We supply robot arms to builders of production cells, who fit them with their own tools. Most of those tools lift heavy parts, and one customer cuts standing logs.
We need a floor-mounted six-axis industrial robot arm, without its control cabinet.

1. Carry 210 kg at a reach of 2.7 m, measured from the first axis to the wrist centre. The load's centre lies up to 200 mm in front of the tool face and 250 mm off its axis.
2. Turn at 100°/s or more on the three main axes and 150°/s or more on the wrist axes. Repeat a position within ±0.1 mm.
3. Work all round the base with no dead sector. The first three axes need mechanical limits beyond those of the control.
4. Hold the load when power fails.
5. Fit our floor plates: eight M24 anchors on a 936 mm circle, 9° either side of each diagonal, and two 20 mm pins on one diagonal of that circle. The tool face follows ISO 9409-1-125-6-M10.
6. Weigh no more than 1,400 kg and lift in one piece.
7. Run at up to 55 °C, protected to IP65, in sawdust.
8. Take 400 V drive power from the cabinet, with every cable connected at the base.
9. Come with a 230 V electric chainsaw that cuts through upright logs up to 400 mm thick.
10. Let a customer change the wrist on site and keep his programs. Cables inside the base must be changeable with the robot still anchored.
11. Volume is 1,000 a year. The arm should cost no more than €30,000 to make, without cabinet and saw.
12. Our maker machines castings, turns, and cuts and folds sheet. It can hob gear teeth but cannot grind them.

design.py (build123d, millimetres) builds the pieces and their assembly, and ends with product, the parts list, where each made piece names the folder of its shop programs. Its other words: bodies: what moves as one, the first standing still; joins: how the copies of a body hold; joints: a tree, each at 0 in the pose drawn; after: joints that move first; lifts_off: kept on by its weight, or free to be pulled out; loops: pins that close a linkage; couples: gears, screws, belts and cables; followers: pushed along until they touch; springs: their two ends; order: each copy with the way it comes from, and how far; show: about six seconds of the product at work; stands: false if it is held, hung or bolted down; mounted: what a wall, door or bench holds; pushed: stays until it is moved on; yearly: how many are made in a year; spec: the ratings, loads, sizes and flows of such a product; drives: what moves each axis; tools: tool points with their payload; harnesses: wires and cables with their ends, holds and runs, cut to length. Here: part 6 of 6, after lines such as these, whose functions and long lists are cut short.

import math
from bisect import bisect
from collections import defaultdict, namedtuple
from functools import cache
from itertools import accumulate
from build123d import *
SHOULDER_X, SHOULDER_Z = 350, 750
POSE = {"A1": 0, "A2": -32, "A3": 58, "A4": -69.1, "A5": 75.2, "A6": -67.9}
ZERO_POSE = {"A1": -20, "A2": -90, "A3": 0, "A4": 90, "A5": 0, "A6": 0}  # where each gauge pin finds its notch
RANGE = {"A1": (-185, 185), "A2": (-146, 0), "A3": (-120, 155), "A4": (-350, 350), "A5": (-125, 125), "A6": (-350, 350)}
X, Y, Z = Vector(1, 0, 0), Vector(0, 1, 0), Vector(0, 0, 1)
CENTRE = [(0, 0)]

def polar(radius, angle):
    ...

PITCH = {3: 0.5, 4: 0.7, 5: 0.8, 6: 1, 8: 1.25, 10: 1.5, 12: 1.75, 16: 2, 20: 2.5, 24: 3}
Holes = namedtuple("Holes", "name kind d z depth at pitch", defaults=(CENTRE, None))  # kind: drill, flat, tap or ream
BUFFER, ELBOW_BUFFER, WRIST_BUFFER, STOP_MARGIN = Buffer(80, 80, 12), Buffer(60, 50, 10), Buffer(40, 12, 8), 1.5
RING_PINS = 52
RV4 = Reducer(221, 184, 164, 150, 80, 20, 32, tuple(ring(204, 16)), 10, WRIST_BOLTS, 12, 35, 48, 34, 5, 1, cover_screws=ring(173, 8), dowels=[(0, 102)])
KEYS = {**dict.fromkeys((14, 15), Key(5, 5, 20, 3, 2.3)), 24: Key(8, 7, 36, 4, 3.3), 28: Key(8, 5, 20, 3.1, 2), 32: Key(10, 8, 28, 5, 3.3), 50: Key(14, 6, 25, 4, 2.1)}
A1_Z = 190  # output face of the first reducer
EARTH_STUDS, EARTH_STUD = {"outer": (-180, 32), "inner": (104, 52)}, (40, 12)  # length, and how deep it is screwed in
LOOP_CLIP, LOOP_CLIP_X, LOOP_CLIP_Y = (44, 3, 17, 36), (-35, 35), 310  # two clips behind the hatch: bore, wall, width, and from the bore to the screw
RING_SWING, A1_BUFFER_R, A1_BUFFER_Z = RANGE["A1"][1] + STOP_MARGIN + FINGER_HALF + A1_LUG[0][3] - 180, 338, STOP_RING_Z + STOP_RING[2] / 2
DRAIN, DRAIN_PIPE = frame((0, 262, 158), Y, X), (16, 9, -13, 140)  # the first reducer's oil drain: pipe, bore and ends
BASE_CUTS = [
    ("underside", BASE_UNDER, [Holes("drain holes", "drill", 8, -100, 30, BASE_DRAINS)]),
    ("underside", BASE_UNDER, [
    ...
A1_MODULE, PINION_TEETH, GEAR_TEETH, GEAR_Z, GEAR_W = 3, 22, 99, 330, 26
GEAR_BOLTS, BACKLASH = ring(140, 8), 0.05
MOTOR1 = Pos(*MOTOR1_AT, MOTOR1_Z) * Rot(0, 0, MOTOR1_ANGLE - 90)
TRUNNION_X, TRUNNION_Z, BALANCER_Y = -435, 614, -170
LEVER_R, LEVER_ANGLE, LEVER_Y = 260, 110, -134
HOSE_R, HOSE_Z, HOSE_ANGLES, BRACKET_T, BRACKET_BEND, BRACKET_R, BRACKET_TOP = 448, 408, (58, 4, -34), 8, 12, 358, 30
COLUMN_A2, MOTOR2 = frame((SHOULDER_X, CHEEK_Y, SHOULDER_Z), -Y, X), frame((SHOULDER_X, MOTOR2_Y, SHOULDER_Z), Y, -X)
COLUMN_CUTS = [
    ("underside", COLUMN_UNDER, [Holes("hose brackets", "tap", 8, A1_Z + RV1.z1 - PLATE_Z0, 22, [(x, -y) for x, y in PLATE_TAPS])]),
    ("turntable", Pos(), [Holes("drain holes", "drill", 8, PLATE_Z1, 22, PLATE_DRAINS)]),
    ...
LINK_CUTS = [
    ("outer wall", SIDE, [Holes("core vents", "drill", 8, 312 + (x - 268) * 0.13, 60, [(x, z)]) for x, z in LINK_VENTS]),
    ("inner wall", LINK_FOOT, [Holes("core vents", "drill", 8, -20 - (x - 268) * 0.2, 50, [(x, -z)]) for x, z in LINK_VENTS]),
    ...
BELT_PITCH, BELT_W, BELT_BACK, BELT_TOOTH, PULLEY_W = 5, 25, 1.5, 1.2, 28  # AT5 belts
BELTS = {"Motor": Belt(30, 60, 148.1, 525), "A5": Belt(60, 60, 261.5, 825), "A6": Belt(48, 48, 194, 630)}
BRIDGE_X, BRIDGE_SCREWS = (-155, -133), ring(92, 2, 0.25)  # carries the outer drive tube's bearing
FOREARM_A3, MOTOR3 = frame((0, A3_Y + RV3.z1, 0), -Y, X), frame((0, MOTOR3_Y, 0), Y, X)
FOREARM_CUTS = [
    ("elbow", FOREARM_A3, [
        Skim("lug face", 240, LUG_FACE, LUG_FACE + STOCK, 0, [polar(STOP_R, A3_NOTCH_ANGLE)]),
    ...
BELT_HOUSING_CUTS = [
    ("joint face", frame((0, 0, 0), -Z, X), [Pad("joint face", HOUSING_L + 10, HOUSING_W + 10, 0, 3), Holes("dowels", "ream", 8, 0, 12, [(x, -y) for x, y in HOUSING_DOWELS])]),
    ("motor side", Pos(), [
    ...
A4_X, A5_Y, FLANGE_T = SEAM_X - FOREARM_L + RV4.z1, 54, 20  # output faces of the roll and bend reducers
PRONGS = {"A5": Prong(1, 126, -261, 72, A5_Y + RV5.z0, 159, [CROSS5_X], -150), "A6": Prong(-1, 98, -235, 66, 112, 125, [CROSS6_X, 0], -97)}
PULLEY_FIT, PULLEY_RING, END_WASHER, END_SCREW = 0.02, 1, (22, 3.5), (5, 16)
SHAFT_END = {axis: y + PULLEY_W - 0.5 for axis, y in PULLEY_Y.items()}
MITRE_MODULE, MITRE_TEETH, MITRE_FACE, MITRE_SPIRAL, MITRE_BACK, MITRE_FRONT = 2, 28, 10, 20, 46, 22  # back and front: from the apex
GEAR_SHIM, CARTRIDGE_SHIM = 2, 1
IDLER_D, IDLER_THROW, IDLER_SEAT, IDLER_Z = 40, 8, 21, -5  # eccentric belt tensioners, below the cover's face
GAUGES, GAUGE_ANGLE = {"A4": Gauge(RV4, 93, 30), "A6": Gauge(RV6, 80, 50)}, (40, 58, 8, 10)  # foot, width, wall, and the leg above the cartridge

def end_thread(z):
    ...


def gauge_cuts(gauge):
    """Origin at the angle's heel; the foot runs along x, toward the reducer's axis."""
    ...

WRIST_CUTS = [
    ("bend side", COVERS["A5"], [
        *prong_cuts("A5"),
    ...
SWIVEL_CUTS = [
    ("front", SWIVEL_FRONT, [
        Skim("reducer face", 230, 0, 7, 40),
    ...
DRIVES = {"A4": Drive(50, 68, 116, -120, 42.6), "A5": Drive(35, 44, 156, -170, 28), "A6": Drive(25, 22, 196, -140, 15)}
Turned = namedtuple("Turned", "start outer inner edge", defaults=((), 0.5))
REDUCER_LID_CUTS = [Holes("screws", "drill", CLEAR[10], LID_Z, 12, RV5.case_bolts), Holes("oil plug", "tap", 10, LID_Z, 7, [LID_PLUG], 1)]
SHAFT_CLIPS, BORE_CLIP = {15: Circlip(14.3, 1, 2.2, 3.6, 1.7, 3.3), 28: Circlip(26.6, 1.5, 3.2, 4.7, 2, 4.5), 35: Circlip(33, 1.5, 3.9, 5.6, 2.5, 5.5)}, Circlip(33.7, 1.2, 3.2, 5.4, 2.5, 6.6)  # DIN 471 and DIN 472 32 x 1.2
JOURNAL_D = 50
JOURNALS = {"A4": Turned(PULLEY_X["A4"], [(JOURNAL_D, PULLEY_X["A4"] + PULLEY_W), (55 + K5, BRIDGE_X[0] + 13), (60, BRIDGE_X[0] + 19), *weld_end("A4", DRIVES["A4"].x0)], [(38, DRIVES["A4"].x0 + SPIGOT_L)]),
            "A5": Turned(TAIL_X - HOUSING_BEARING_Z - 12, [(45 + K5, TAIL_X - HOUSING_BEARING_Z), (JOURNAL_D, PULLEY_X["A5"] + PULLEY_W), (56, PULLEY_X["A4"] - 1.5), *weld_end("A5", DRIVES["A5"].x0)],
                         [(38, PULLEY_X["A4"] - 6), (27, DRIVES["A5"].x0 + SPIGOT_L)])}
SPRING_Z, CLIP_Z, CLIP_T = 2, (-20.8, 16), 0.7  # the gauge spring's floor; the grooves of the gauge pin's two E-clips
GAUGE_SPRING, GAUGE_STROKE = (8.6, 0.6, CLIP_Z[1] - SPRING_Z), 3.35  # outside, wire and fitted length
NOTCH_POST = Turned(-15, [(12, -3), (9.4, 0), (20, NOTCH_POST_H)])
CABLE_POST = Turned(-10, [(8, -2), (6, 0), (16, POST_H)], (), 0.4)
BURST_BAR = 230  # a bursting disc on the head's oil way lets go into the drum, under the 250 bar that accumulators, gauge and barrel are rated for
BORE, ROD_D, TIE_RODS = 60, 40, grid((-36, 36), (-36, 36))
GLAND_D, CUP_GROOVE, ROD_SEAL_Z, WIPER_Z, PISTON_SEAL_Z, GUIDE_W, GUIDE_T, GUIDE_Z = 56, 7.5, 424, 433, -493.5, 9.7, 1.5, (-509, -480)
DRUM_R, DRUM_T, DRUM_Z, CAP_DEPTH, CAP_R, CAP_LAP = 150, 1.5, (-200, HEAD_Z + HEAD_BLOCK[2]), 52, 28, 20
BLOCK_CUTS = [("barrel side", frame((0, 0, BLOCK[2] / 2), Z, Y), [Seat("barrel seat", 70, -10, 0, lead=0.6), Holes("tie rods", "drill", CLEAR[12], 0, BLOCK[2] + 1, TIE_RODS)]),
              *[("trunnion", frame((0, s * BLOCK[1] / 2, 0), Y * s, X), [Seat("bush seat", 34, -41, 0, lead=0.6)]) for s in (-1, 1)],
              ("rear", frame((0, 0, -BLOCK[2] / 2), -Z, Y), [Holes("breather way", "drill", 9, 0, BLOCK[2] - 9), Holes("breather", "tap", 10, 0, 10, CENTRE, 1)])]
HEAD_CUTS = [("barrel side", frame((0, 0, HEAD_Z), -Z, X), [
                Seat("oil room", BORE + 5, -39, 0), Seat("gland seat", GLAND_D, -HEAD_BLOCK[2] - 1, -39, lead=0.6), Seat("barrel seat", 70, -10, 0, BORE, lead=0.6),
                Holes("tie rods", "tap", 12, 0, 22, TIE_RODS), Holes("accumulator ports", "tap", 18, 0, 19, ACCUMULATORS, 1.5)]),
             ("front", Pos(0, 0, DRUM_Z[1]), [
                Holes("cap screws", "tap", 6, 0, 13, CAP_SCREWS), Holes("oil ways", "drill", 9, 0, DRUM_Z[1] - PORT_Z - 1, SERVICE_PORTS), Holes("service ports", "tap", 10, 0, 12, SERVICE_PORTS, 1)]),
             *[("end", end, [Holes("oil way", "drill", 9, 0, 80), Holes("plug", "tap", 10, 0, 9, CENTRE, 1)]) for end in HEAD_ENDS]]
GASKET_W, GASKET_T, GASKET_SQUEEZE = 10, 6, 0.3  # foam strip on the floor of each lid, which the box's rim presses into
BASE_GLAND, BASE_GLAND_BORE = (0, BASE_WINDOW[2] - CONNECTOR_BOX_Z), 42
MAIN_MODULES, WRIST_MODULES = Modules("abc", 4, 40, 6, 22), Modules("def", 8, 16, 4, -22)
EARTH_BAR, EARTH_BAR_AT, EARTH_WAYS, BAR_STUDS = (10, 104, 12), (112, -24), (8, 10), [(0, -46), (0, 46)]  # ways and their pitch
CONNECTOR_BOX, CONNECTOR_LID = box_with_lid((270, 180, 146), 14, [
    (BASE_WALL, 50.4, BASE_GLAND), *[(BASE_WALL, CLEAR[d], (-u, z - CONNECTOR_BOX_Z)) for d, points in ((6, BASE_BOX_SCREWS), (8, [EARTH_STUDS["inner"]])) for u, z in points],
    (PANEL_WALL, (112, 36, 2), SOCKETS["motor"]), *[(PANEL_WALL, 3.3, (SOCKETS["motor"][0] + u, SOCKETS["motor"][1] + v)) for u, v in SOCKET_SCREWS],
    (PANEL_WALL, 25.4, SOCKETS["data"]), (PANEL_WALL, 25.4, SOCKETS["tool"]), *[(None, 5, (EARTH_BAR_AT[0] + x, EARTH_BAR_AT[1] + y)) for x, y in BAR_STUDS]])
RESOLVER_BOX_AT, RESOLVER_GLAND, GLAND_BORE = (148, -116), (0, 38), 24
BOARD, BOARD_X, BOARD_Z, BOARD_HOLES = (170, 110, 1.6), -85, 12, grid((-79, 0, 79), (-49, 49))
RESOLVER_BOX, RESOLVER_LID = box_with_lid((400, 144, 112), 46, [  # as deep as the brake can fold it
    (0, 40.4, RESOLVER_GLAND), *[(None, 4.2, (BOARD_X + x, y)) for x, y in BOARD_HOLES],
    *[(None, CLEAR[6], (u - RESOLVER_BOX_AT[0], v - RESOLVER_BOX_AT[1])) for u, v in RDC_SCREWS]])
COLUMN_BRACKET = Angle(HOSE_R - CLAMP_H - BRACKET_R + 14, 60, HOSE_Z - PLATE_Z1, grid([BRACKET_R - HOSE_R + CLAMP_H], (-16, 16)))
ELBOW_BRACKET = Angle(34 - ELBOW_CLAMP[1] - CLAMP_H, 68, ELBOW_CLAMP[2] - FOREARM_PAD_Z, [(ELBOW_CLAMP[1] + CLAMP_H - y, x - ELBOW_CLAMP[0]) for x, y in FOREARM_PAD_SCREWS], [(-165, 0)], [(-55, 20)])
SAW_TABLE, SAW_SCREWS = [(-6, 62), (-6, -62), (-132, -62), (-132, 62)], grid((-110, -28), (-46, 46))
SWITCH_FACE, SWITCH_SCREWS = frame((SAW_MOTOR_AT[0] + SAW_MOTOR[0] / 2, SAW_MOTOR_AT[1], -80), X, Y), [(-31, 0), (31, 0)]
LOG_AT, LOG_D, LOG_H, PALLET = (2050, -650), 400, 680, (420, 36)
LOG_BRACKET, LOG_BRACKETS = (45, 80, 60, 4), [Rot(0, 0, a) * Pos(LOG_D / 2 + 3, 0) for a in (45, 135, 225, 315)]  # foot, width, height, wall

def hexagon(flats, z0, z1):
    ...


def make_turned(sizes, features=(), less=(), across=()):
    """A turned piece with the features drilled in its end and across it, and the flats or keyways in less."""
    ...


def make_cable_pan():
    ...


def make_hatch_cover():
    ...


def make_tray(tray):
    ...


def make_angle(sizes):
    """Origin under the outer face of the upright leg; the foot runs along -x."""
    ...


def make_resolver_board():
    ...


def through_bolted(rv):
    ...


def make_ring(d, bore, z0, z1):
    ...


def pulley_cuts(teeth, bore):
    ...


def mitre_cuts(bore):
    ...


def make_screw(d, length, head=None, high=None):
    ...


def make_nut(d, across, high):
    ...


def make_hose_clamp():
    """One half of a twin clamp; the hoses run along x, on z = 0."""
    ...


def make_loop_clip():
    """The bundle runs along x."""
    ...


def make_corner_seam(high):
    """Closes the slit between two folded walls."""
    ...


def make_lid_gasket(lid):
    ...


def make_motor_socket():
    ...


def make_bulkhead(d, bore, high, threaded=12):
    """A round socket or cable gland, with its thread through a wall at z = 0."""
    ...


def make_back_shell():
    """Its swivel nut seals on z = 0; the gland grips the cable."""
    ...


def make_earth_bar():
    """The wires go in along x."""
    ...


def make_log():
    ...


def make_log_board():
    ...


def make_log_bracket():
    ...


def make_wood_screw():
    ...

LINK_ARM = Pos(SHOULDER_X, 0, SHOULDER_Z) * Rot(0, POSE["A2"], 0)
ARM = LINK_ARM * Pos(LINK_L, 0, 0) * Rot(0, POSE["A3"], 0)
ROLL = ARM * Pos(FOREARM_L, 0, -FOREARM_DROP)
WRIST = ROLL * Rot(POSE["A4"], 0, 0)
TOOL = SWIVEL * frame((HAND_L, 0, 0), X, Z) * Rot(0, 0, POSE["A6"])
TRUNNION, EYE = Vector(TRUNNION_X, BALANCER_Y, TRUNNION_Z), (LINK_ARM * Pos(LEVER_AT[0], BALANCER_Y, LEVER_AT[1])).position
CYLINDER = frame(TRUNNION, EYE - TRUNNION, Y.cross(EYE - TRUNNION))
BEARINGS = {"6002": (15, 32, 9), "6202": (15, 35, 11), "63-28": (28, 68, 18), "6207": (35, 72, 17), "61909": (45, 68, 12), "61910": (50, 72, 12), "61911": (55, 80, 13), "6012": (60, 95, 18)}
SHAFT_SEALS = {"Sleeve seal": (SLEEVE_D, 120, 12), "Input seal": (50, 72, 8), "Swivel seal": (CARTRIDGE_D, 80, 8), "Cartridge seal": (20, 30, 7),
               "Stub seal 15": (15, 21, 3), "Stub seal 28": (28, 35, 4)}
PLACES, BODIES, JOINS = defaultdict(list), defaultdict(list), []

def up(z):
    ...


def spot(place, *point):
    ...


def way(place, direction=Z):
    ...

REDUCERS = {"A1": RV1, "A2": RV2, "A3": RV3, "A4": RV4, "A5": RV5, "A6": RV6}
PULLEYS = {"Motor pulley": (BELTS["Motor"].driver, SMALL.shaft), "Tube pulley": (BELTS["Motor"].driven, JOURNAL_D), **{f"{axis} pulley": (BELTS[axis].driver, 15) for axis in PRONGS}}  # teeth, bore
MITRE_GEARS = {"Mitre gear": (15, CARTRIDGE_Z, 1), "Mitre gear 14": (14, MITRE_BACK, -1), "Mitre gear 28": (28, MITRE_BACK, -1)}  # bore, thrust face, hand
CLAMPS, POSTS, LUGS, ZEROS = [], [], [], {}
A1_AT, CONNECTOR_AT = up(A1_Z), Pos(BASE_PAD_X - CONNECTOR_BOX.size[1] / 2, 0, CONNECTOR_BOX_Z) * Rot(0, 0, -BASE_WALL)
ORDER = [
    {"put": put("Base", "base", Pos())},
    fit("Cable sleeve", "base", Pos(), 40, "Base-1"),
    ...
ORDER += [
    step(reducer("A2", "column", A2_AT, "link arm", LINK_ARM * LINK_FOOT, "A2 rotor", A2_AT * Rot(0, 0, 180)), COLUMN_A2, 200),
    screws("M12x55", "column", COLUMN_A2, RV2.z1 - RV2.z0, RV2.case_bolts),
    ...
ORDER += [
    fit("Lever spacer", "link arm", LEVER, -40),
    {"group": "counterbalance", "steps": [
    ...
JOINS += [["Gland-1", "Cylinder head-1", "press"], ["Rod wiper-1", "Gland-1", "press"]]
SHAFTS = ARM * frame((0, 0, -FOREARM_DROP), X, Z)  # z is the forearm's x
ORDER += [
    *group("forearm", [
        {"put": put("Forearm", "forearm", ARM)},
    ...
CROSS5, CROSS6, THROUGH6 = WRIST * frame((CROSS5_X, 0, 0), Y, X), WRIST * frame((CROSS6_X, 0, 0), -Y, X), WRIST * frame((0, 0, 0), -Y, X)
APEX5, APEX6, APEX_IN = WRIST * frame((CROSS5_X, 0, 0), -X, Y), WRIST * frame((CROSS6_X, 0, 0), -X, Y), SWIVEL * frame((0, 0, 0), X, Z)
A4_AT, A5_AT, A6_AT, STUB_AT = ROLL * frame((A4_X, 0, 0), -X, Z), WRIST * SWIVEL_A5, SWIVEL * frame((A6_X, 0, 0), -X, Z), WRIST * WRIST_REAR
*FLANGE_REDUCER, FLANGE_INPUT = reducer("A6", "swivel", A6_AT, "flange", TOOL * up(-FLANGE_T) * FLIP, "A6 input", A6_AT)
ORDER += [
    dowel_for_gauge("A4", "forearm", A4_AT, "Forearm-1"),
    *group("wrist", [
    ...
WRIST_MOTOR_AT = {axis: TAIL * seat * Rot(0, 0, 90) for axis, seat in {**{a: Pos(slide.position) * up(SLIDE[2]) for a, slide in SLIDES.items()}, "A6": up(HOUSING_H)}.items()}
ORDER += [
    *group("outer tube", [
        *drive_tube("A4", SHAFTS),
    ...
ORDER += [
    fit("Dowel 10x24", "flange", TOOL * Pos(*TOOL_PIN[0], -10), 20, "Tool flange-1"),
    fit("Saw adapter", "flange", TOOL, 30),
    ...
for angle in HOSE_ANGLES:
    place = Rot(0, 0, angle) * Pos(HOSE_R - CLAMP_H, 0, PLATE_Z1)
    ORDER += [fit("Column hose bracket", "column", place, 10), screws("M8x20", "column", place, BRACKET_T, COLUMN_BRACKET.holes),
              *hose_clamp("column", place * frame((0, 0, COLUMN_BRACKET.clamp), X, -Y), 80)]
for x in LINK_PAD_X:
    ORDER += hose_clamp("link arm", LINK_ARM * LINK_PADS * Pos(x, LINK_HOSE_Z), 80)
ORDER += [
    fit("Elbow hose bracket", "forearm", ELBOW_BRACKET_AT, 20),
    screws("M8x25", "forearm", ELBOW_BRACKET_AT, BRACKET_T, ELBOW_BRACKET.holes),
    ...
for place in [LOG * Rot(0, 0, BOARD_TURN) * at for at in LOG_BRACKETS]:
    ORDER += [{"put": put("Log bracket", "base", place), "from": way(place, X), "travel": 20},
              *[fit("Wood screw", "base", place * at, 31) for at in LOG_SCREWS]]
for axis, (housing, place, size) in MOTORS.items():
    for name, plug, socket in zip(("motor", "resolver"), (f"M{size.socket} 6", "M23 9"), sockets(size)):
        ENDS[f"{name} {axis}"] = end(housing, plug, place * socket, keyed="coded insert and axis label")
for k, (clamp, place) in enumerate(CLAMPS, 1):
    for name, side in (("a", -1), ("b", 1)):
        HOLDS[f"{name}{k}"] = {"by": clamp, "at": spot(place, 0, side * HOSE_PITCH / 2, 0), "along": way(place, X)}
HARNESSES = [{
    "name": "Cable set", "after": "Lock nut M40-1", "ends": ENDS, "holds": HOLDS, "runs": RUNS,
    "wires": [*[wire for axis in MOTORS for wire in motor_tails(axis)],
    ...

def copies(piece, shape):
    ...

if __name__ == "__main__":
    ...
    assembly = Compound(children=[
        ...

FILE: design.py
        *copies("Column hose bracket", make_angle(COLUMN_BRACKET)),  # Column hose bracket
        *copies("Hose clamp", make_hose_clamp()),  # Hose clamp
        *copies("Screw M8x80", make_screw(8, 80)),  # Screw M8x80
        *copies("Elbow hose bracket", make_angle(ELBOW_BRACKET)),  # Elbow hose bracket
        *copies("Tool socket", make_bulkhead(25, 0, 32)),  # Tool socket
        *copies("Connector box", make_tray(CONNECTOR_BOX)),  # Connector box
        *copies("Connector box seam", make_corner_seam(CONNECTOR_BOX.size[2])),  # Connector box seam
        *copies("Cable gland M50", make_bulkhead(50, BASE_GLAND_BORE, 36)),  # Cable gland M50
        *copies("Lock nut M50", make_nut(50, 57, 5)),  # Lock nut M50
        *copies("Resolver box", make_tray(RESOLVER_BOX)),  # Resolver box
        *copies("Resolver box seam", make_corner_seam(RESOLVER_BOX.size[2])),  # Resolver box seam
        *copies("Standoff", make_ring(4.2, 3, 0, BOARD_Z)),  # Standoff
        *copies("Resolver board", make_resolver_board()),  # Resolver board
        *copies("Screw M3x8", make_screw(3, 8)),  # Screw M3x8
        *copies("Cable gland", make_bulkhead(40, GLAND_BORE, 34)),  # Cable gland
        *copies("Lock nut M40", make_nut(40, 46, 5)),  # Lock nut M40
        *copies("Motor socket", make_motor_socket()),  # Motor socket
        *copies("Data socket", make_bulkhead(25, 0, 26)),  # Data socket
        *copies("Lock nut M25", make_nut(25, 30, 5)),  # Lock nut M25
        *copies("Earth stud", make_turned(Turned(-EARTH_STUD[0], [(8, 0)]), less=[hexagon(4, -5, 0)])),  # Earth stud
        *copies("Contact washer", make_ring(18, 8.2, 0, 1.4)),  # Contact washer
        *copies("Earth bar", make_earth_bar()),  # Earth bar
        *copies("Clinch stud", make_turned(Turned(0, [(5, 20)]))),  # Clinch stud
        *copies("Nut M5", make_nut(5, 8, 4.7)),  # Nut M5
        *copies("Saw socket", make_bulkhead(25, 0, 32, BRACKET_T + 10)),  # Saw socket
        *copies("Back shell", make_back_shell()),  # Back shell
        *copies("Nut M8", make_nut(8, 13, 6.8)),  # Nut M8
        *copies("Connector box lid gasket", make_lid_gasket(CONNECTOR_LID)),  # Connector box lid gasket
        *copies("Connector box lid", make_tray(CONNECTOR_LID)),  # Connector box lid
        *copies("Connector box lid seam", make_corner_seam(CONNECTOR_LID.size[2])),  # Connector box lid seam
        *copies("Resolver box lid gasket", make_lid_gasket(RESOLVER_LID)),  # Resolver box lid gasket
        *copies("Resolver box lid", make_tray(RESOLVER_LID)),  # Resolver box lid
        *copies("Resolver box lid seam", make_corner_seam(RESOLVER_LID.size[2])),  # Resolver box lid seam
        *copies("Cable pan", make_cable_pan()),  # Cable pan
        *copies("Clinch nut", make_turned(Turned(-0.9, [(8.7, 0), (11, 4)], [(6, 4)], 0.1))),  # Clinch nut
        *copies("Loop clip", make_loop_clip()),  # Loop clip
        *copies("Hatch cover", make_hatch_cover()),  # Hatch cover
        *copies("Log board", make_log_board()),  # Log board
        *copies("Log", make_log()),  # Log
        *copies("Log bracket", make_log_bracket()),  # Log bracket
        *copies("Wood screw", make_wood_screw()),  # Wood screw
    ])

# ---------------------------------------------------------------- product

ORANGE, BLACK = "#e2601c paint", "black paint"
IRON, CAST_ALLOY, ALLOY = "ductile iron", "aluminium A356", "aluminium 6061-T6"
TOUGH, CASE_STEEL, WELDABLE = "alloy steel 42CrMo4", "case-hardening steel 16MnCr5", "structural steel S355"
MADE = {
    "Base": (IRON, ORANGE), "Column": (IRON, ORANGE), "Link arm": (IRON, ORANGE), "Forearm": (CAST_ALLOY, ORANGE), "Wrist body": (CAST_ALLOY, ORANGE),
    "Swivel housing": (CAST_ALLOY, ORANGE), "A5 belt cover": (CAST_ALLOY, ORANGE), "A6 belt cover": (CAST_ALLOY, ORANGE), "Belt housing": (CAST_ALLOY, ORANGE),
    "Base band": ("steel DC01", "#3d4042 paint"), "Cable sleeve": ("steel C45", "bright steel"), "Centre gear": (CASE_STEEL, "ground steel"), "Motor pinion": (CASE_STEEL, "ground steel"),
    **{f"{axis} {part}": (material, "bright steel") for part, axes, material in (("drive tube", DRIVES, WELDABLE), ("tube socket", DRIVES, CASE_STEEL), ("tube journal", JOURNALS, WELDABLE)) for axis in axes},
    **{f"{axis} {part}": (material, "bright steel") for part, material in (("stub", CASE_STEEL), ("cross shaft", TOUGH), ("bearing cartridge", "steel C45")) for axis in PRONGS},
    "Coupling": (CASE_STEEL, "bright steel"), "Tube spring": ("spring steel", "bright steel"), "Stub spacer": (ALLOY, "aluminium"), "Motor slide": (WELDABLE, "blackened steel"),
    "Wrist input housing": (ALLOY, "aluminium"), "Reducer lid": (ALLOY, "aluminium"), "Tool flange": (TOUGH, "blackened steel"),
    "Cylinder barrel": (WELDABLE, "bright steel"), "Cylinder head": ("steel C45", "blackened steel"), "Trunnion block": ("steel C45", "blackened steel"),
    "Gland": ("phosphor bronze", "bronze"), "Piston": ("cast iron", "cast iron"), "Piston rod": (TOUGH, "chrome"), "Trunnion pin": (TOUGH, "blackened steel"),
    "Lever pin": (TOUGH, "blackened steel"), "Lever spacer": ("steel C45", "blackened steel"),
    "Drum shell": ("aluminium 5052-H32", BLACK), "Drum front cap": ("aluminium 3003-H14", BLACK), "Drum rear cap": ("aluminium 3003-H14", BLACK),
    "Stop ring": (WELDABLE, "zinc steel"), "Stop pin": (TOUGH, "blackened steel"), "Drain pipe": ("mild steel S235", "zinc steel"),
    "Zero cartridge": ("stainless steel 303", "stainless steel"), "Gauge pin": ("stainless steel 420", "stainless steel"), "Gauge spring": ("stainless steel 304", "stainless steel"),
    "Notch post": ("stainless steel 303", "stainless steel"), "A4 gauge bracket": (ALLOY, "aluminium"), "A6 gauge bracket": (ALLOY, "aluminium"),
    "Cable post": ("free-cutting steel 11SMnPb30", "zinc steel"), "Column hose bracket": ("mild steel S235", BLACK), "Elbow hose bracket": ("mild steel S235", BLACK),
    "Connector box": ("steel DC01", BLACK), "Connector box lid": ("steel DC01", BLACK), "Resolver box": ("steel DC01", "#8f9298 paint"), "Resolver box lid": ("steel DC01", "#8f9298 paint"),
    "Resolver board": ("FR4", "green"), "Cable pan": ("steel DC01", "zinc steel"), "Saw adapter": (ALLOY, "aluminium"), "Saw bracket": ("mild steel S235", "zinc steel"),
    "Stub nose": (TOUGH, "bright steel"), "Cartridge shim": ("steel DC01", "ground steel"), "Hatch cover": ("steel DC01", ORANGE)}
PIECES = {name: {"folder": name.lower().replace(" ", "_"), "material": material, "finish": finish} for name, (material, finish) in MADE.items()}


def thread(male, d, start, end, pitch=None):
    return {"male": male, "d": d, "pitch": pitch or PITCH[d], "from": list(start), "to": list(end)}


def axial(male, d, z0, z1, pitch=None, points=CENTRE):
    return [thread(male, d, (x, y, z0), (x, y, z1), pitch) for x, y in points]


def tapped(sides):
    return [thread(False, f.d, spot(side, x, y, f.z), spot(side, x, y, f.z - f.depth), f.pitch) for _, side, features in sides for f in features if getattr(f, "kind", "") == "tap" for x, y in f.at]


def buy(piece, name, material="steel", finish="bright steel", **more):
    PIECES[piece] = {"bought": name, "material": material, "finish": finish, **more}


for name, threads in {
        "Base": tapped(BASE_CUTS), "Column": tapped(COLUMN_CUTS), "Link arm": tapped(LINK_CUTS), "Forearm": tapped(FOREARM_CUTS), "Wrist body": tapped(WRIST_CUTS),
        "Swivel housing": tapped(SWIVEL_CUTS), "Belt housing": tapped(BELT_HOUSING_CUTS), "Cylinder head": tapped(HEAD_CUTS), "Trunnion block": tapped(BLOCK_CUTS),
        **{f"{axis} cross shaft": tapped(end_thread(z)) for axis, z in SHAFT_END.items()},
        "Reducer lid": tapped([("top", Pos(), REDUCER_LID_CUTS)]), **{f"{axis} gauge bracket": tapped(gauge_cuts(gauge)) for axis, gauge in GAUGES.items()},
        "Piston": axial(False, 24, -478, -513, 1.5), "Piston rod": axial(True, 24, -511, -484, 1.5) + axial(True, 24, -58, -86, 1.5),
        "Drain pipe": axial(True, DRAIN_PIPE[0], DRAIN_PIPE[2], 3, 1.5) + axial(False, 10, DRAIN_PIPE[3], DRAIN_PIPE[3] - 10, 1), "Notch post": axial(True, 12, NOTCH_POST.start, -3),
        "Zero cartridge": axial(True, 12, -8, -2, 1) + axial(True, 16, 22, 14, 1), "Cable post": axial(True, 8, CABLE_POST.start, -2)}.items():
    PIECES[name]["threads"] = threads

# Rated and peak torque in N m, and mass in kg, of each reducer. All six run in oil, as do the mitre gears
REDUCER_DATA = {"A1": (4400, 11000, 105), "A2": (7000, 17500, 98), "A3": (4900, 12250, 56), "A4": (1200, 3000, 14), "A5": (1200, 3000, 14), "A6": (800, 2000, 9.5)}
REDUCER_SHARES = {"case": 0.27, "carrier": 0.36, "bearing": 0.025, "front disc": 0.1, "rear disc": 0.1}
RATIO = {axis: 1 + RING_PINS * (2 * rv.crank - rv.sun) / rv.sun for axis, rv in REDUCERS.items()}

for axis, rv in REDUCERS.items():
    rated, peak, kg = REDUCER_DATA[axis]
    unit = f"{'hollow ' * (axis in ('A1', 'A4'))}cycloidal reducer {axis} with main bearings, {rv.flange} x {rv.length}, {RATIO[axis]:.0f}:1, {rated} N m"
    for part, share in REDUCER_SHARES.items():
        buy(f"{axis} reducer {part}", unit, finish="blackened steel" if part == "case" else "ground steel", grams=round(1000 * kg * share))
    for part in ("crank", "input bearing", "input gear"):
        buy(f"{axis} reducer {part}", unit, finish="ground steel")
    for part in ("lip seal", "O-ring"):
        buy(f"{axis} reducer {part}", unit, "rubber NBR", "black rubber")
    if not through_bolted(rv):
        PIECES[f"{axis} reducer carrier"]["threads"] = axial(False, rv.out_m, 0, 1.8 * rv.out_m, points=rv.out_bolts)
PIECES["A1 reducer input gear"]["threads"] = axial(False, 8, GEAR_Z - A1_Z, GEAR_Z - A1_Z - 12, points=GEAR_BOLTS)
PIECES["A5 reducer input gear"]["threads"] = tapped(end_thread(SHAFT_END["A5"] - A5_Y))
PIECES["A4 reducer case"].update(finish=ORANGE, threads=axial(False, 5, RV4.length, RV4.length - 11, points=RV4.cover_screws))

MOTOR_SHARES = {"housing": (0.22, "aluminium", BLACK), "stator": (0.38, "copper", "copper"), "rotor": (0.25, "steel", "bright steel"), "brake": (0.11, "steel", "zinc steel"),
                "resolver": (0.02, "steel", "brass"), "bearing": (0.01, "steel", "ground steel")}
for size, unit, kg in (("Main", "AC servo motor 400 V 7.2 kW 23 N m 20 A, 70 V per 1000 rpm, 5500 rpm at most, with resolver and 24 V brake 43 N m", 25), ("Wrist", "AC servo motor 400 V 3.8 kW 8 N m 8 A, 60 V per 1000 rpm, 6300 rpm at most, with resolver and 24 V brake 13 N m", 10)):
    for part, (share, material, finish) in MOTOR_SHARES.items():
        buy(f"{size} motor {part}", unit, material, finish, grams=round(1000 * kg * share))

# Cap screws are class 12.9. Every thread goes in with thread lock, which also seals it, and the faces under reducers, motors, cartridges,
# covers and boxes with liquid gasket; neither is listed as a piece
for name in [name for name in PLACES if name.startswith("Screw ")]:
    size = name.split()[1]
    PIECES[name] = {"bought": f"TAPPING {size[2:]}"} if size.startswith("ST") else {"bought": f"ISO4762 {size}", "finish": "blackened steel"}
for size, (bore, d, width) in BEARINGS.items():
    for part in ("inner", "outer"):
        in_oil = size in ("6002", "63-28", "6207", "61910")
        buy(f"Bearing {size} {part}", f"{'open' if in_oil else 'sealed'} ball bearing {size.replace('-', '/')}{'-2RZ' * (not in_oil)}, {bore} x {d} x {width}", "bearing steel 100Cr6", "ground steel")
for name, size in SHAFT_SEALS.items():
    buy(name, "rotary shaft seal {} x {} x {}, type A, fkm".format(*size), "rubber FKM", "black rubber")
for name, (teeth, bore) in PULLEYS.items():
    buy(name, f"timing pulley AT5, {teeth} teeth, {BELT_W} mm belt, one flange, bore {bore}, keyway {KEYS[bore].w} x {KEYS[bore].way}", threads=tapped(pulley_cuts(teeth, bore)))
for name, (bore, _, hand) in MITRE_GEARS.items():
    buy(name, f"hardened and ground spiral mitre gear, module {MITRE_MODULE}, {MITRE_TEETH} teeth, {'right' if hand > 0 else 'left'} hand, bore {bore}, keyway {KEYS[bore].w} x {KEYS[bore].way}",
        CASE_STEEL, "ground steel", threads=tapped(mitre_cuts(bore)))
for name, sizes in BELTS.items():
    buy(f"{name} belt", f"timing belt AT5, {BELT_W} wide, steel cords, endless, {sizes.length} long", "rubber", "#c9a227 rubber", flexible=True, grams=round(sizes.length * 0.085))
for name, size in (("Barrel seal", "ORING 65x2.5"), ("Gland seal", "ORING 51x2.5"), ("Spigot seal", "ORING 35x2.5"), ("E-clip", "DIN6799 4"), ("Washer M8", "ISO7089 M8"),
                   ("Set screw", "ISO4026 M4x4"), ("Washer M10", "ISO7089 M10"), ("Tie rod", "ROD M12x430"), ("Nut M12", "ISO4032 M12"), ("Nut M8", "ISO4032 M8"), ("Earth stud", f"ISO4026 M8x{EARTH_STUD[0]}"),
                   ("Dowel 8x20", "ISO2338 8x20"), ("Dowel 10x24", "ISO2338 10x24"), ("Standoff", "STANDOFF M3x12"), ("Clinch nut", "CLINCH M6"), ("Clinch stud", "STUD M5x20"), ("Nut M5", "ISO4032 M5")):
    PIECES[name] = {"bought": size}
for d, part in ((15, 1), (28, 3), (JOURNAL_D, 3)):
    buy("Key {}x{}x{}".format(*KEYS[d]), "parallel key DIN6885-{} A {} x {} x {}".format(part, *KEYS[d]), "steel C45")
buy("Diamond pin", "ground diamond locating dowel 8 x 20", finish="ground steel")
buy("Wrist diamond pin", "ground diamond locating dowel 10 x 24", finish="ground steel")
buy("Gauge dowel", "ground diamond locating dowel 6 x 30", finish="ground steel")
buy("Needle bearing 15", "drawn cup needle bearing HK1512, 15 x 21 x 12", grams=11)
buy("Needle bearing 28", "drawn cup needle bearing HK2816, 28 x 35 x 16", grams=29)
for d, size in SHAFT_CLIPS.items():
    buy(f"Shaft circlip {d}", f"shaft circlip DIN 471 {d} x {size.t}, groove {size.groove} x {size.t + 0.1:g}", "spring steel", "blackened steel", flexible=True)
buy("Bore circlip", "bore circlip DIN 472 32 x 1.2, groove 33.7 x 1.3", "spring steel", "blackened steel", flexible=True)
for bore, d in ((14, 20), (28, 40)):
    buy(f"Shim pack {bore}", f"shim rings DIN 988 {bore} x {d} x {GEAR_SHIM}, a pack made up in steps of 0.05")
buy("Pulley ring", f"shim ring DIN 988 15 x 21 x {PULLEY_RING}")
buy("End washer", "shaft end washer {} x {}, countersunk for M5".format(*END_WASHER), finish="blackened steel")
PIECES["End screw"] = {"bought": "ISO10642 M{}x{}".format(*END_SCREW), "finish": "blackened steel"}
buy("Bearing washer", "large washer ISO7093 for M6, 6.4 x 18 x 1.6", finish="zinc steel")
buy("Belt tensioner", f"eccentric tension roller {IDLER_D} x {PULLEY_W} on sealed bearings, for an M8 screw", grams=170)
for box in ("Connector box", "Resolver box"):
    for name in (box, f"{box} lid"):
        buy(f"{name} seam", "bead of polyurethane seam sealer", "TPU", MADE[name][1])
    buy(f"{box} lid gasket", f"self-adhesive closed-cell EPDM foam strip {GASKET_W} x {GASKET_T}", "foam", "black rubber")
for name, kind in (("Rod seal", "rod seal 40 x 50 x 7"), ("Piston seal", "piston seal 50 x 60 x 7")):
    buy(name, f"hydraulic {kind}, u-cup of polyurethane 93 Shore A, 400 bar", "TPU", "#2f62b5 rubber")
buy("Rod wiper", "hydraulic rod wiper seal 40 x 50 x 5, polyurethane lip in a steel case", "TPU", "#2f62b5 rubber")
buy("Guide ring", f"piston guide strip {GUIDE_W} x {GUIDE_T}, PTFE with bronze, cut for a bore of {BORE}", "PTFE", "#6b5a45 plastic", flexible=True)
for name, size, grade in (("Stop buffer", BUFFER, ""), ("Elbow buffer", ELBOW_BUFFER, ""), ("Wrist buffer", WRIST_BUFFER, ", 90 Shore A")):
    buy(name, f"polyurethane end stop buffer {size.d} x {size.length}{grade}, with stud M{size.stud}", "rubber", "black rubber", threads=axial(True, size.stud, 0, -size.stud))
buy("Cartridge cap", "threaded protective cap M16x1", "PA6", "black plastic", threads=axial(False, 16, -7, 0, 1))
buy("Blanking plug", "blanking plug M25x1.5 with captive seal, hexagon socket 10", "brass", "nickel", threads=axial(True, 25, 0, -8, 1.5))
buy("Breather", "sintered breather filter M10x1", "bronze", "bronze", threads=axial(True, 10, 0, -7, 1))
buy("Drum band", f"worm-drive band clamp {2 * DRUM_R} x 20", "stainless steel 304", "stainless steel")
buy("Trunnion bush", "wrapped PTFE-lined plain bush 30 x 34 x 40", "bronze", "bronze")
buy("Oil plug", "magnetic screw plug DIN908 M18x1.5 with captive seal, hexagon socket 8", finish="zinc steel", threads=axial(True, 18, 0, -12, 1.5))
buy("Eyebolt", "lifting eye DIN580 M24", "steel C15", "zinc steel", threads=axial(True, 24, 0, -36))
buy("Port plug", "screw plug DIN908 M10x1 with captive seal, hexagon socket 5", finish="zinc steel", threads=axial(True, 10, 0, -7, 1))
buy("Accumulator", "bladder accumulator 1.4 l, nitrogen, 250 bar, M18x1.5 with captive seal", finish=BLACK, grams=4000, threads=axial(True, 18, 0, -12, 1.5))
buy("Pressure gauge", "pressure gauge 40 mm, 250 bar, back entry M10x1 with captive seal", "brass", "stainless steel", grams=110, threads=axial(True, 10, 0, -10, 1))
buy("Filling valve", "hydraulic test and filling coupling with cap, 400 bar, M10x1 with captive seal", finish="zinc steel", threads=axial(True, 10, 0, -10, 1))
buy("Bursting disc", f"bursting disc {BURST_BAR} bar in a screw-in holder, M10x1 with captive seal", "stainless steel 316", "stainless steel", threads=axial(True, 10, 0, -7, 1))
buy("Rod eye", "hydraulic rod end 40 with plain bearing, M24x1.5", finish="blackened steel", threads=axial(False, 24, -92, -54, 1.5))
buy("Rod eye ball", PIECES["Rod eye"]["bought"])
buy("Hose clamp", "half of twin clamp for corrugated conduit NW 36, ribbed, 42.5/42.5", "PP", "black plastic", grams=70)
MODULE_ORDER = "; ".join(f"modules {', '.join(m.places)} each for {m.contacts} crimp pin contacts {m.amps} A, to {m.mm2} mm2" for m in (MAIN_MODULES, WRIST_MODULES))
buy("Motor socket", f"heavy-duty panel socket, size 24 B, modular, 500 V, frame with leading PE contact to 10 mm2; {MODULE_ORDER}", "aluminium", "grey paint", grams=420)
buy("Data socket", "M23 panel socket, 8 contacts, M25x1.5", "brass", "nickel", threads=axial(True, 25, 0, -12, 1.5))
buy("Tool socket", "M23 power panel inlet, 3 pin contacts 28 A 630 V, IP67, M25x1.5", "brass", "nickel", threads=axial(True, 25, 0, -12, 1.5))
buy("Saw socket", "M23 power panel socket, 3 touch-proof female contacts 28 A 630 V, IP67, M25x1.5", "brass", "nickel", threads=axial(True, 25, 0, -BRACKET_T - 10, 1.5))
buy("Back shell", "elbow back shell M25x1.5 with swivel nut, seal and cable gland 7 to 10, IP67", "brass", "nickel", threads=axial(False, 25, 0, 12, 1.5))
buy("Earth bar", f"earth terminal bar, {EARTH_WAYS[0]} screw terminals to 16 mm2", "brass", "brass")
buy("Contact washer", "serrated contact washer for M8, 8.2 x 18 x 1.4", "spring steel", "zinc steel")
buy("Loop clip", f"P-clip {LOOP_CLIP[0]} mm, band 15 wide, rubber-lined steel, M6", finish="zinc steel", grams=30)
buy("Cable gland", "EMC cable gland M40x1.5 with split multiple insert", "brass", "nickel", threads=axial(True, 40, 0, -12, 1.5))
buy("Cable gland M50", "cable gland M50x1.5 with split multiple insert", "PA6", "black plastic", threads=axial(True, 50, 0, -12, 1.5))
for d in (25, 40, 50):
    buy(f"Lock nut M{d}", f"gland lock nut M{d}x1.5", "brass", "nickel", threads=axial(False, d, 0, 5, 1.5))
for part, material, finish, grams in (("case", "PA6-GF30", "#cfc8b2 plastic", 3800), ("bar", "steel", "bright steel", 1200), ("chain", "steel", "blackened steel", 280)):
    buy(f"Saw {part}", "electric chainsaw 230 V 2200 W, 45 cm bar", material, finish, grams=grams)
PIECES["Saw case"]["threads"] = axial(False, 8, 0, 16, points=SAW_SCREWS) + tapped([("motor", SWITCH_FACE, [Holes("switch box", "tap", 5, 0, 14, SWITCH_SCREWS)])])
buy("Saw switch box", "motor protection switch in its box, with cord grip, 230 V 10 A", "PA6-GF30", "#3a3a3a plastic", grams=400)
# The work: a log that is screwed to its board, and is carried to the robot and away with it
buy("Log", f"oak log {LOG_D} x {LOG_H}", "oak", "#5e4c38 paint", prop=True)  # the colour is its bark
buy("Log board", f"plywood board {PALLET[0]} x {PALLET[0]} x {PALLET[1]}", "plywood", "plywood", prop=True)
buy("Log bracket", "steel angle bracket {} x {} x {} x {}".format(*LOG_BRACKET), finish=BLACK, prop=True)
PIECES["Wood screw"] = {"bought": "WOOD 6x30", "prop": True}


def hinge(name, on, moves, place, axis=Z):
    joint = {"name": name, "type": "hinge", "on": on, "moves": moves, "at": spot(place, 0, 0, 0), "axis": way(place, axis)}
    return {**joint, "range": [end - POSE[name] for end in RANGE[name]]} if name in RANGE else joint


def shaft(name, on, place, axis=Z):
    return hinge(name, on, name, place, axis)


def geared(follows, drive, ratio, a, b, **more):
    return {"follows": follows, "drive": drive, "ratio": ratio, "between": [a, b], **more}


def reduced(follows, axis, ratio):
    return geared(follows, axis, ratio, f"{axis} reducer input gear-1", f"{axis} reducer crank-1", unit=True)


def belted(follows, drive, a, b, name):
    return {"follows": follows, "drive": drive, "between": [a, b], "belt": name}


DEAD_CENTRE = LEVER_ANGLE - 180 - math.degrees(math.atan2(SHOULDER_Z - TRUNNION_Z, SHOULDER_X - TRUNNION_X))  # of A2: the lever points at the trunnion


def stroke(angle):
    x, z = polar(LEVER_R, LEVER_ANGLE - angle)
    return math.hypot(SHOULDER_X + x - TRUNNION_X, SHOULDER_Z + z - TRUNNION_Z) - (EYE - TRUNNION).length


def drive(axis, size, number, rated, peak, speed, **more):
    return {"joint": axis, "by": [f"{size} motor stator-{number}", f"{size} motor rotor-{number}"], "rated": rated, "peak": peak, "speed": speed, "brake": True, **more}


product = {
    "name": "Six-axis industrial robot arm, 210 kg, with chainsaw",
    "yearly": 1000,
    "pieces": PIECES,
    "bodies": dict(BODIES),
    "joins": JOINS,
    "joints": [
        hinge("A1", "base", "column", A1_AT * up(60)),
        {**shaft("stop ring", "base", up(A1_BUFFER_Z)), "range": [-RING_SWING, RING_SWING], "lifts_off": True},  # it lies on its seat by its weight, under the reducer's rim
        hinge("A2", "column", "link arm", LINK_ARM, Y),
        hinge("A3", "link arm", "forearm", ARM * Pos(0, -140, 0), Y),
        hinge("A4", "forearm", "wrist", ROLL * Pos(A4_X - 30, 0, 0), X),
        hinge("A5", "wrist", "swivel", WRIST, Y),
        hinge("A6", "swivel", "flange", TOOL * up(-50)),
        hinge("trunnion", "column", "cylinder", CYLINDER, Y),
        {"name": "piston", "type": "slide", "on": "cylinder", "moves": "piston rod", "at": spot(CYLINDER, 0, 0, 410), "axis": way(CYLINDER), "range": [stroke(DEAD_CENTRE) - 3, stroke(RANGE["A2"][1] + STOP_MARGIN)]},
        shaft("A1 gear", "column", up(GEAR_Z)),
        shaft("A1 rotor", "column", MOTOR1),
        shaft("A2 rotor", "column", MOTOR2),
        shaft("A3 rotor", "forearm", ARM * MOTOR3),
        shaft("A4 tube", "forearm", SHAFTS * up(BRIDGE_X[0])),
        shaft("A4 rotor", "forearm", WRIST_MOTOR_AT["A4"], -Z),
        shaft("A5 input", "wrist", A5_AT),
        shaft("A5 cross shaft", "wrist", CROSS5),
        shaft("A5 tube", "wrist", APEX5, -Z),
        shaft("A5 rotor", "forearm", WRIST_MOTOR_AT["A5"], -Z),
        shaft("A6 input", "swivel", APEX_IN),
        shaft("A6 through shaft", "swivel", THROUGH6),
        shaft("A6 cross shaft", "wrist", CROSS6),
        shaft("A6 tube", "wrist", APEX6, -Z),  # this body also takes the sixth rotor, whose own bearings sit on the forearm
        *[{"name": f"{axis} gauge pin", "type": "slide", "on": on, "moves": f"{axis} gauge pin", "at": spot(place, 0, 0, -10), "axis": way(place, -Z), "range": [0, GAUGE_STROKE],
           "after": {a: ZERO_POSE[a] - POSE[a] for a in ("A2", axis)}} for axis, (on, place) in ZEROS.items()]],
    "followers": [{"joint": "stop ring", "between": ["Stop ring-1", "Column-1"], "pushed": True}],
    "springs": [{"copy": f"Gauge spring-{k}", "from": [on, spot(place, 0, 0, SPRING_Z)], "to": [f"{axis} gauge pin", spot(place, 0, 0, CLIP_Z[1])]} for k, (axis, (on, place)) in enumerate(ZEROS.items(), 1)],
    "loops": [{"between": ["piston rod", "link arm"], "at": list(EYE), "axis": [0, 1, 0]}],
    "couples": [
        reduced("A1 gear", "A1", -RATIO["A1"]),
        geared("A1 rotor", "A1 gear", -GEAR_TEETH / PINION_TEETH, "Motor pinion-1", "Centre gear-1"),
        reduced("A2 rotor", "A2", RATIO["A2"]),
        reduced("A3 rotor", "A3", -RATIO["A3"]),
        reduced("A4 tube", "A4", RATIO["A4"]),
        belted("A4 rotor", "A4 tube", "Motor pulley-1", "Tube pulley-1", "Motor belt-1"),
        reduced("A5 input", "A5", RATIO["A5"]),
        belted("A5 cross shaft", "A5 input", "A5 pulley-2", "A5 pulley-1", "A5 belt-1"),
        geared("A5 tube", "A5 cross shaft", 1, "Mitre gear 28-1", "Mitre gear-1"),
        # A4 also turns the two inner shafts against their motors, and A5 the through shaft; the controller takes these shares out, the couples leave them out
        belted("A5 rotor", "A5 tube", "Motor pulley-2", "Tube pulley-2", "Motor belt-2"),
        reduced("A6 input", "A6", RATIO["A6"]),
        geared("A6 through shaft", "A6 input", -1, "Mitre gear-3", "Mitre gear 14-1"),
        belted("A6 cross shaft", "A6 through shaft", "A6 pulley-1", "A6 pulley-2", "A6 belt-1"),
        geared("A6 tube", "A6 cross shaft", 1, "Mitre gear 14-2", "Mitre gear-2")],
    "drives": [
        drive("A1", "Main", 1, 4400, 11000, 123), drive("A2", "Main", 2, 5800, 17400, 102), drive("A3", "Main", 3, 4900, 12250, 112),
        drive("A4", "Wrist", 1, 1200, 2500, 179), drive("A5", "Wrist", 2, 1200, 2500, 172, **{"with": "A4"}), drive("A6", "Wrist", 3, 800, 2000, 219, **{"with": "A4"})],
    "tools": [{"on": "Tool flange-1", "at": spot(TOOL, 0, 0, 0), "payload_kg": 210}],
    "harnesses": HARNESSES,
    "order": ORDER,
    "show": [
        {"move": {"A1": 14}, "seconds": 0.8},
        {"move": {"A1": 45, "A2": -75, "A3": 45, "A4": -60, "A5": -60}, "seconds": 1.4},
        {"move": {"A1": 0, "A2": -30, "A3": 12, "A4": -14, "A5": 10, "A6": 90}, "seconds": 1.4},
        {"move": {"A1": 20, "A2": -12, "A3": 4, "A4": 0, "A5": 0, "A6": 0}, "seconds": 1},
        {"move": {"A1": 14, "A2": 0, "A3": 0}, "seconds": 0.6},
        {"move": {"A1": 0}, "seconds": 1.4, "steady": True}],
    "stands": False,
    "mounted": ["Base-1", "Log board-1"],  # the base is anchored; the board only lies on the floor under the log's weight
    "spec": {"grams": 1190000, "volts": 400, "ip": 65, "ambient": 55, "loads": [{"in": "Cylinder barrel-1", "bar": 250}]},
}
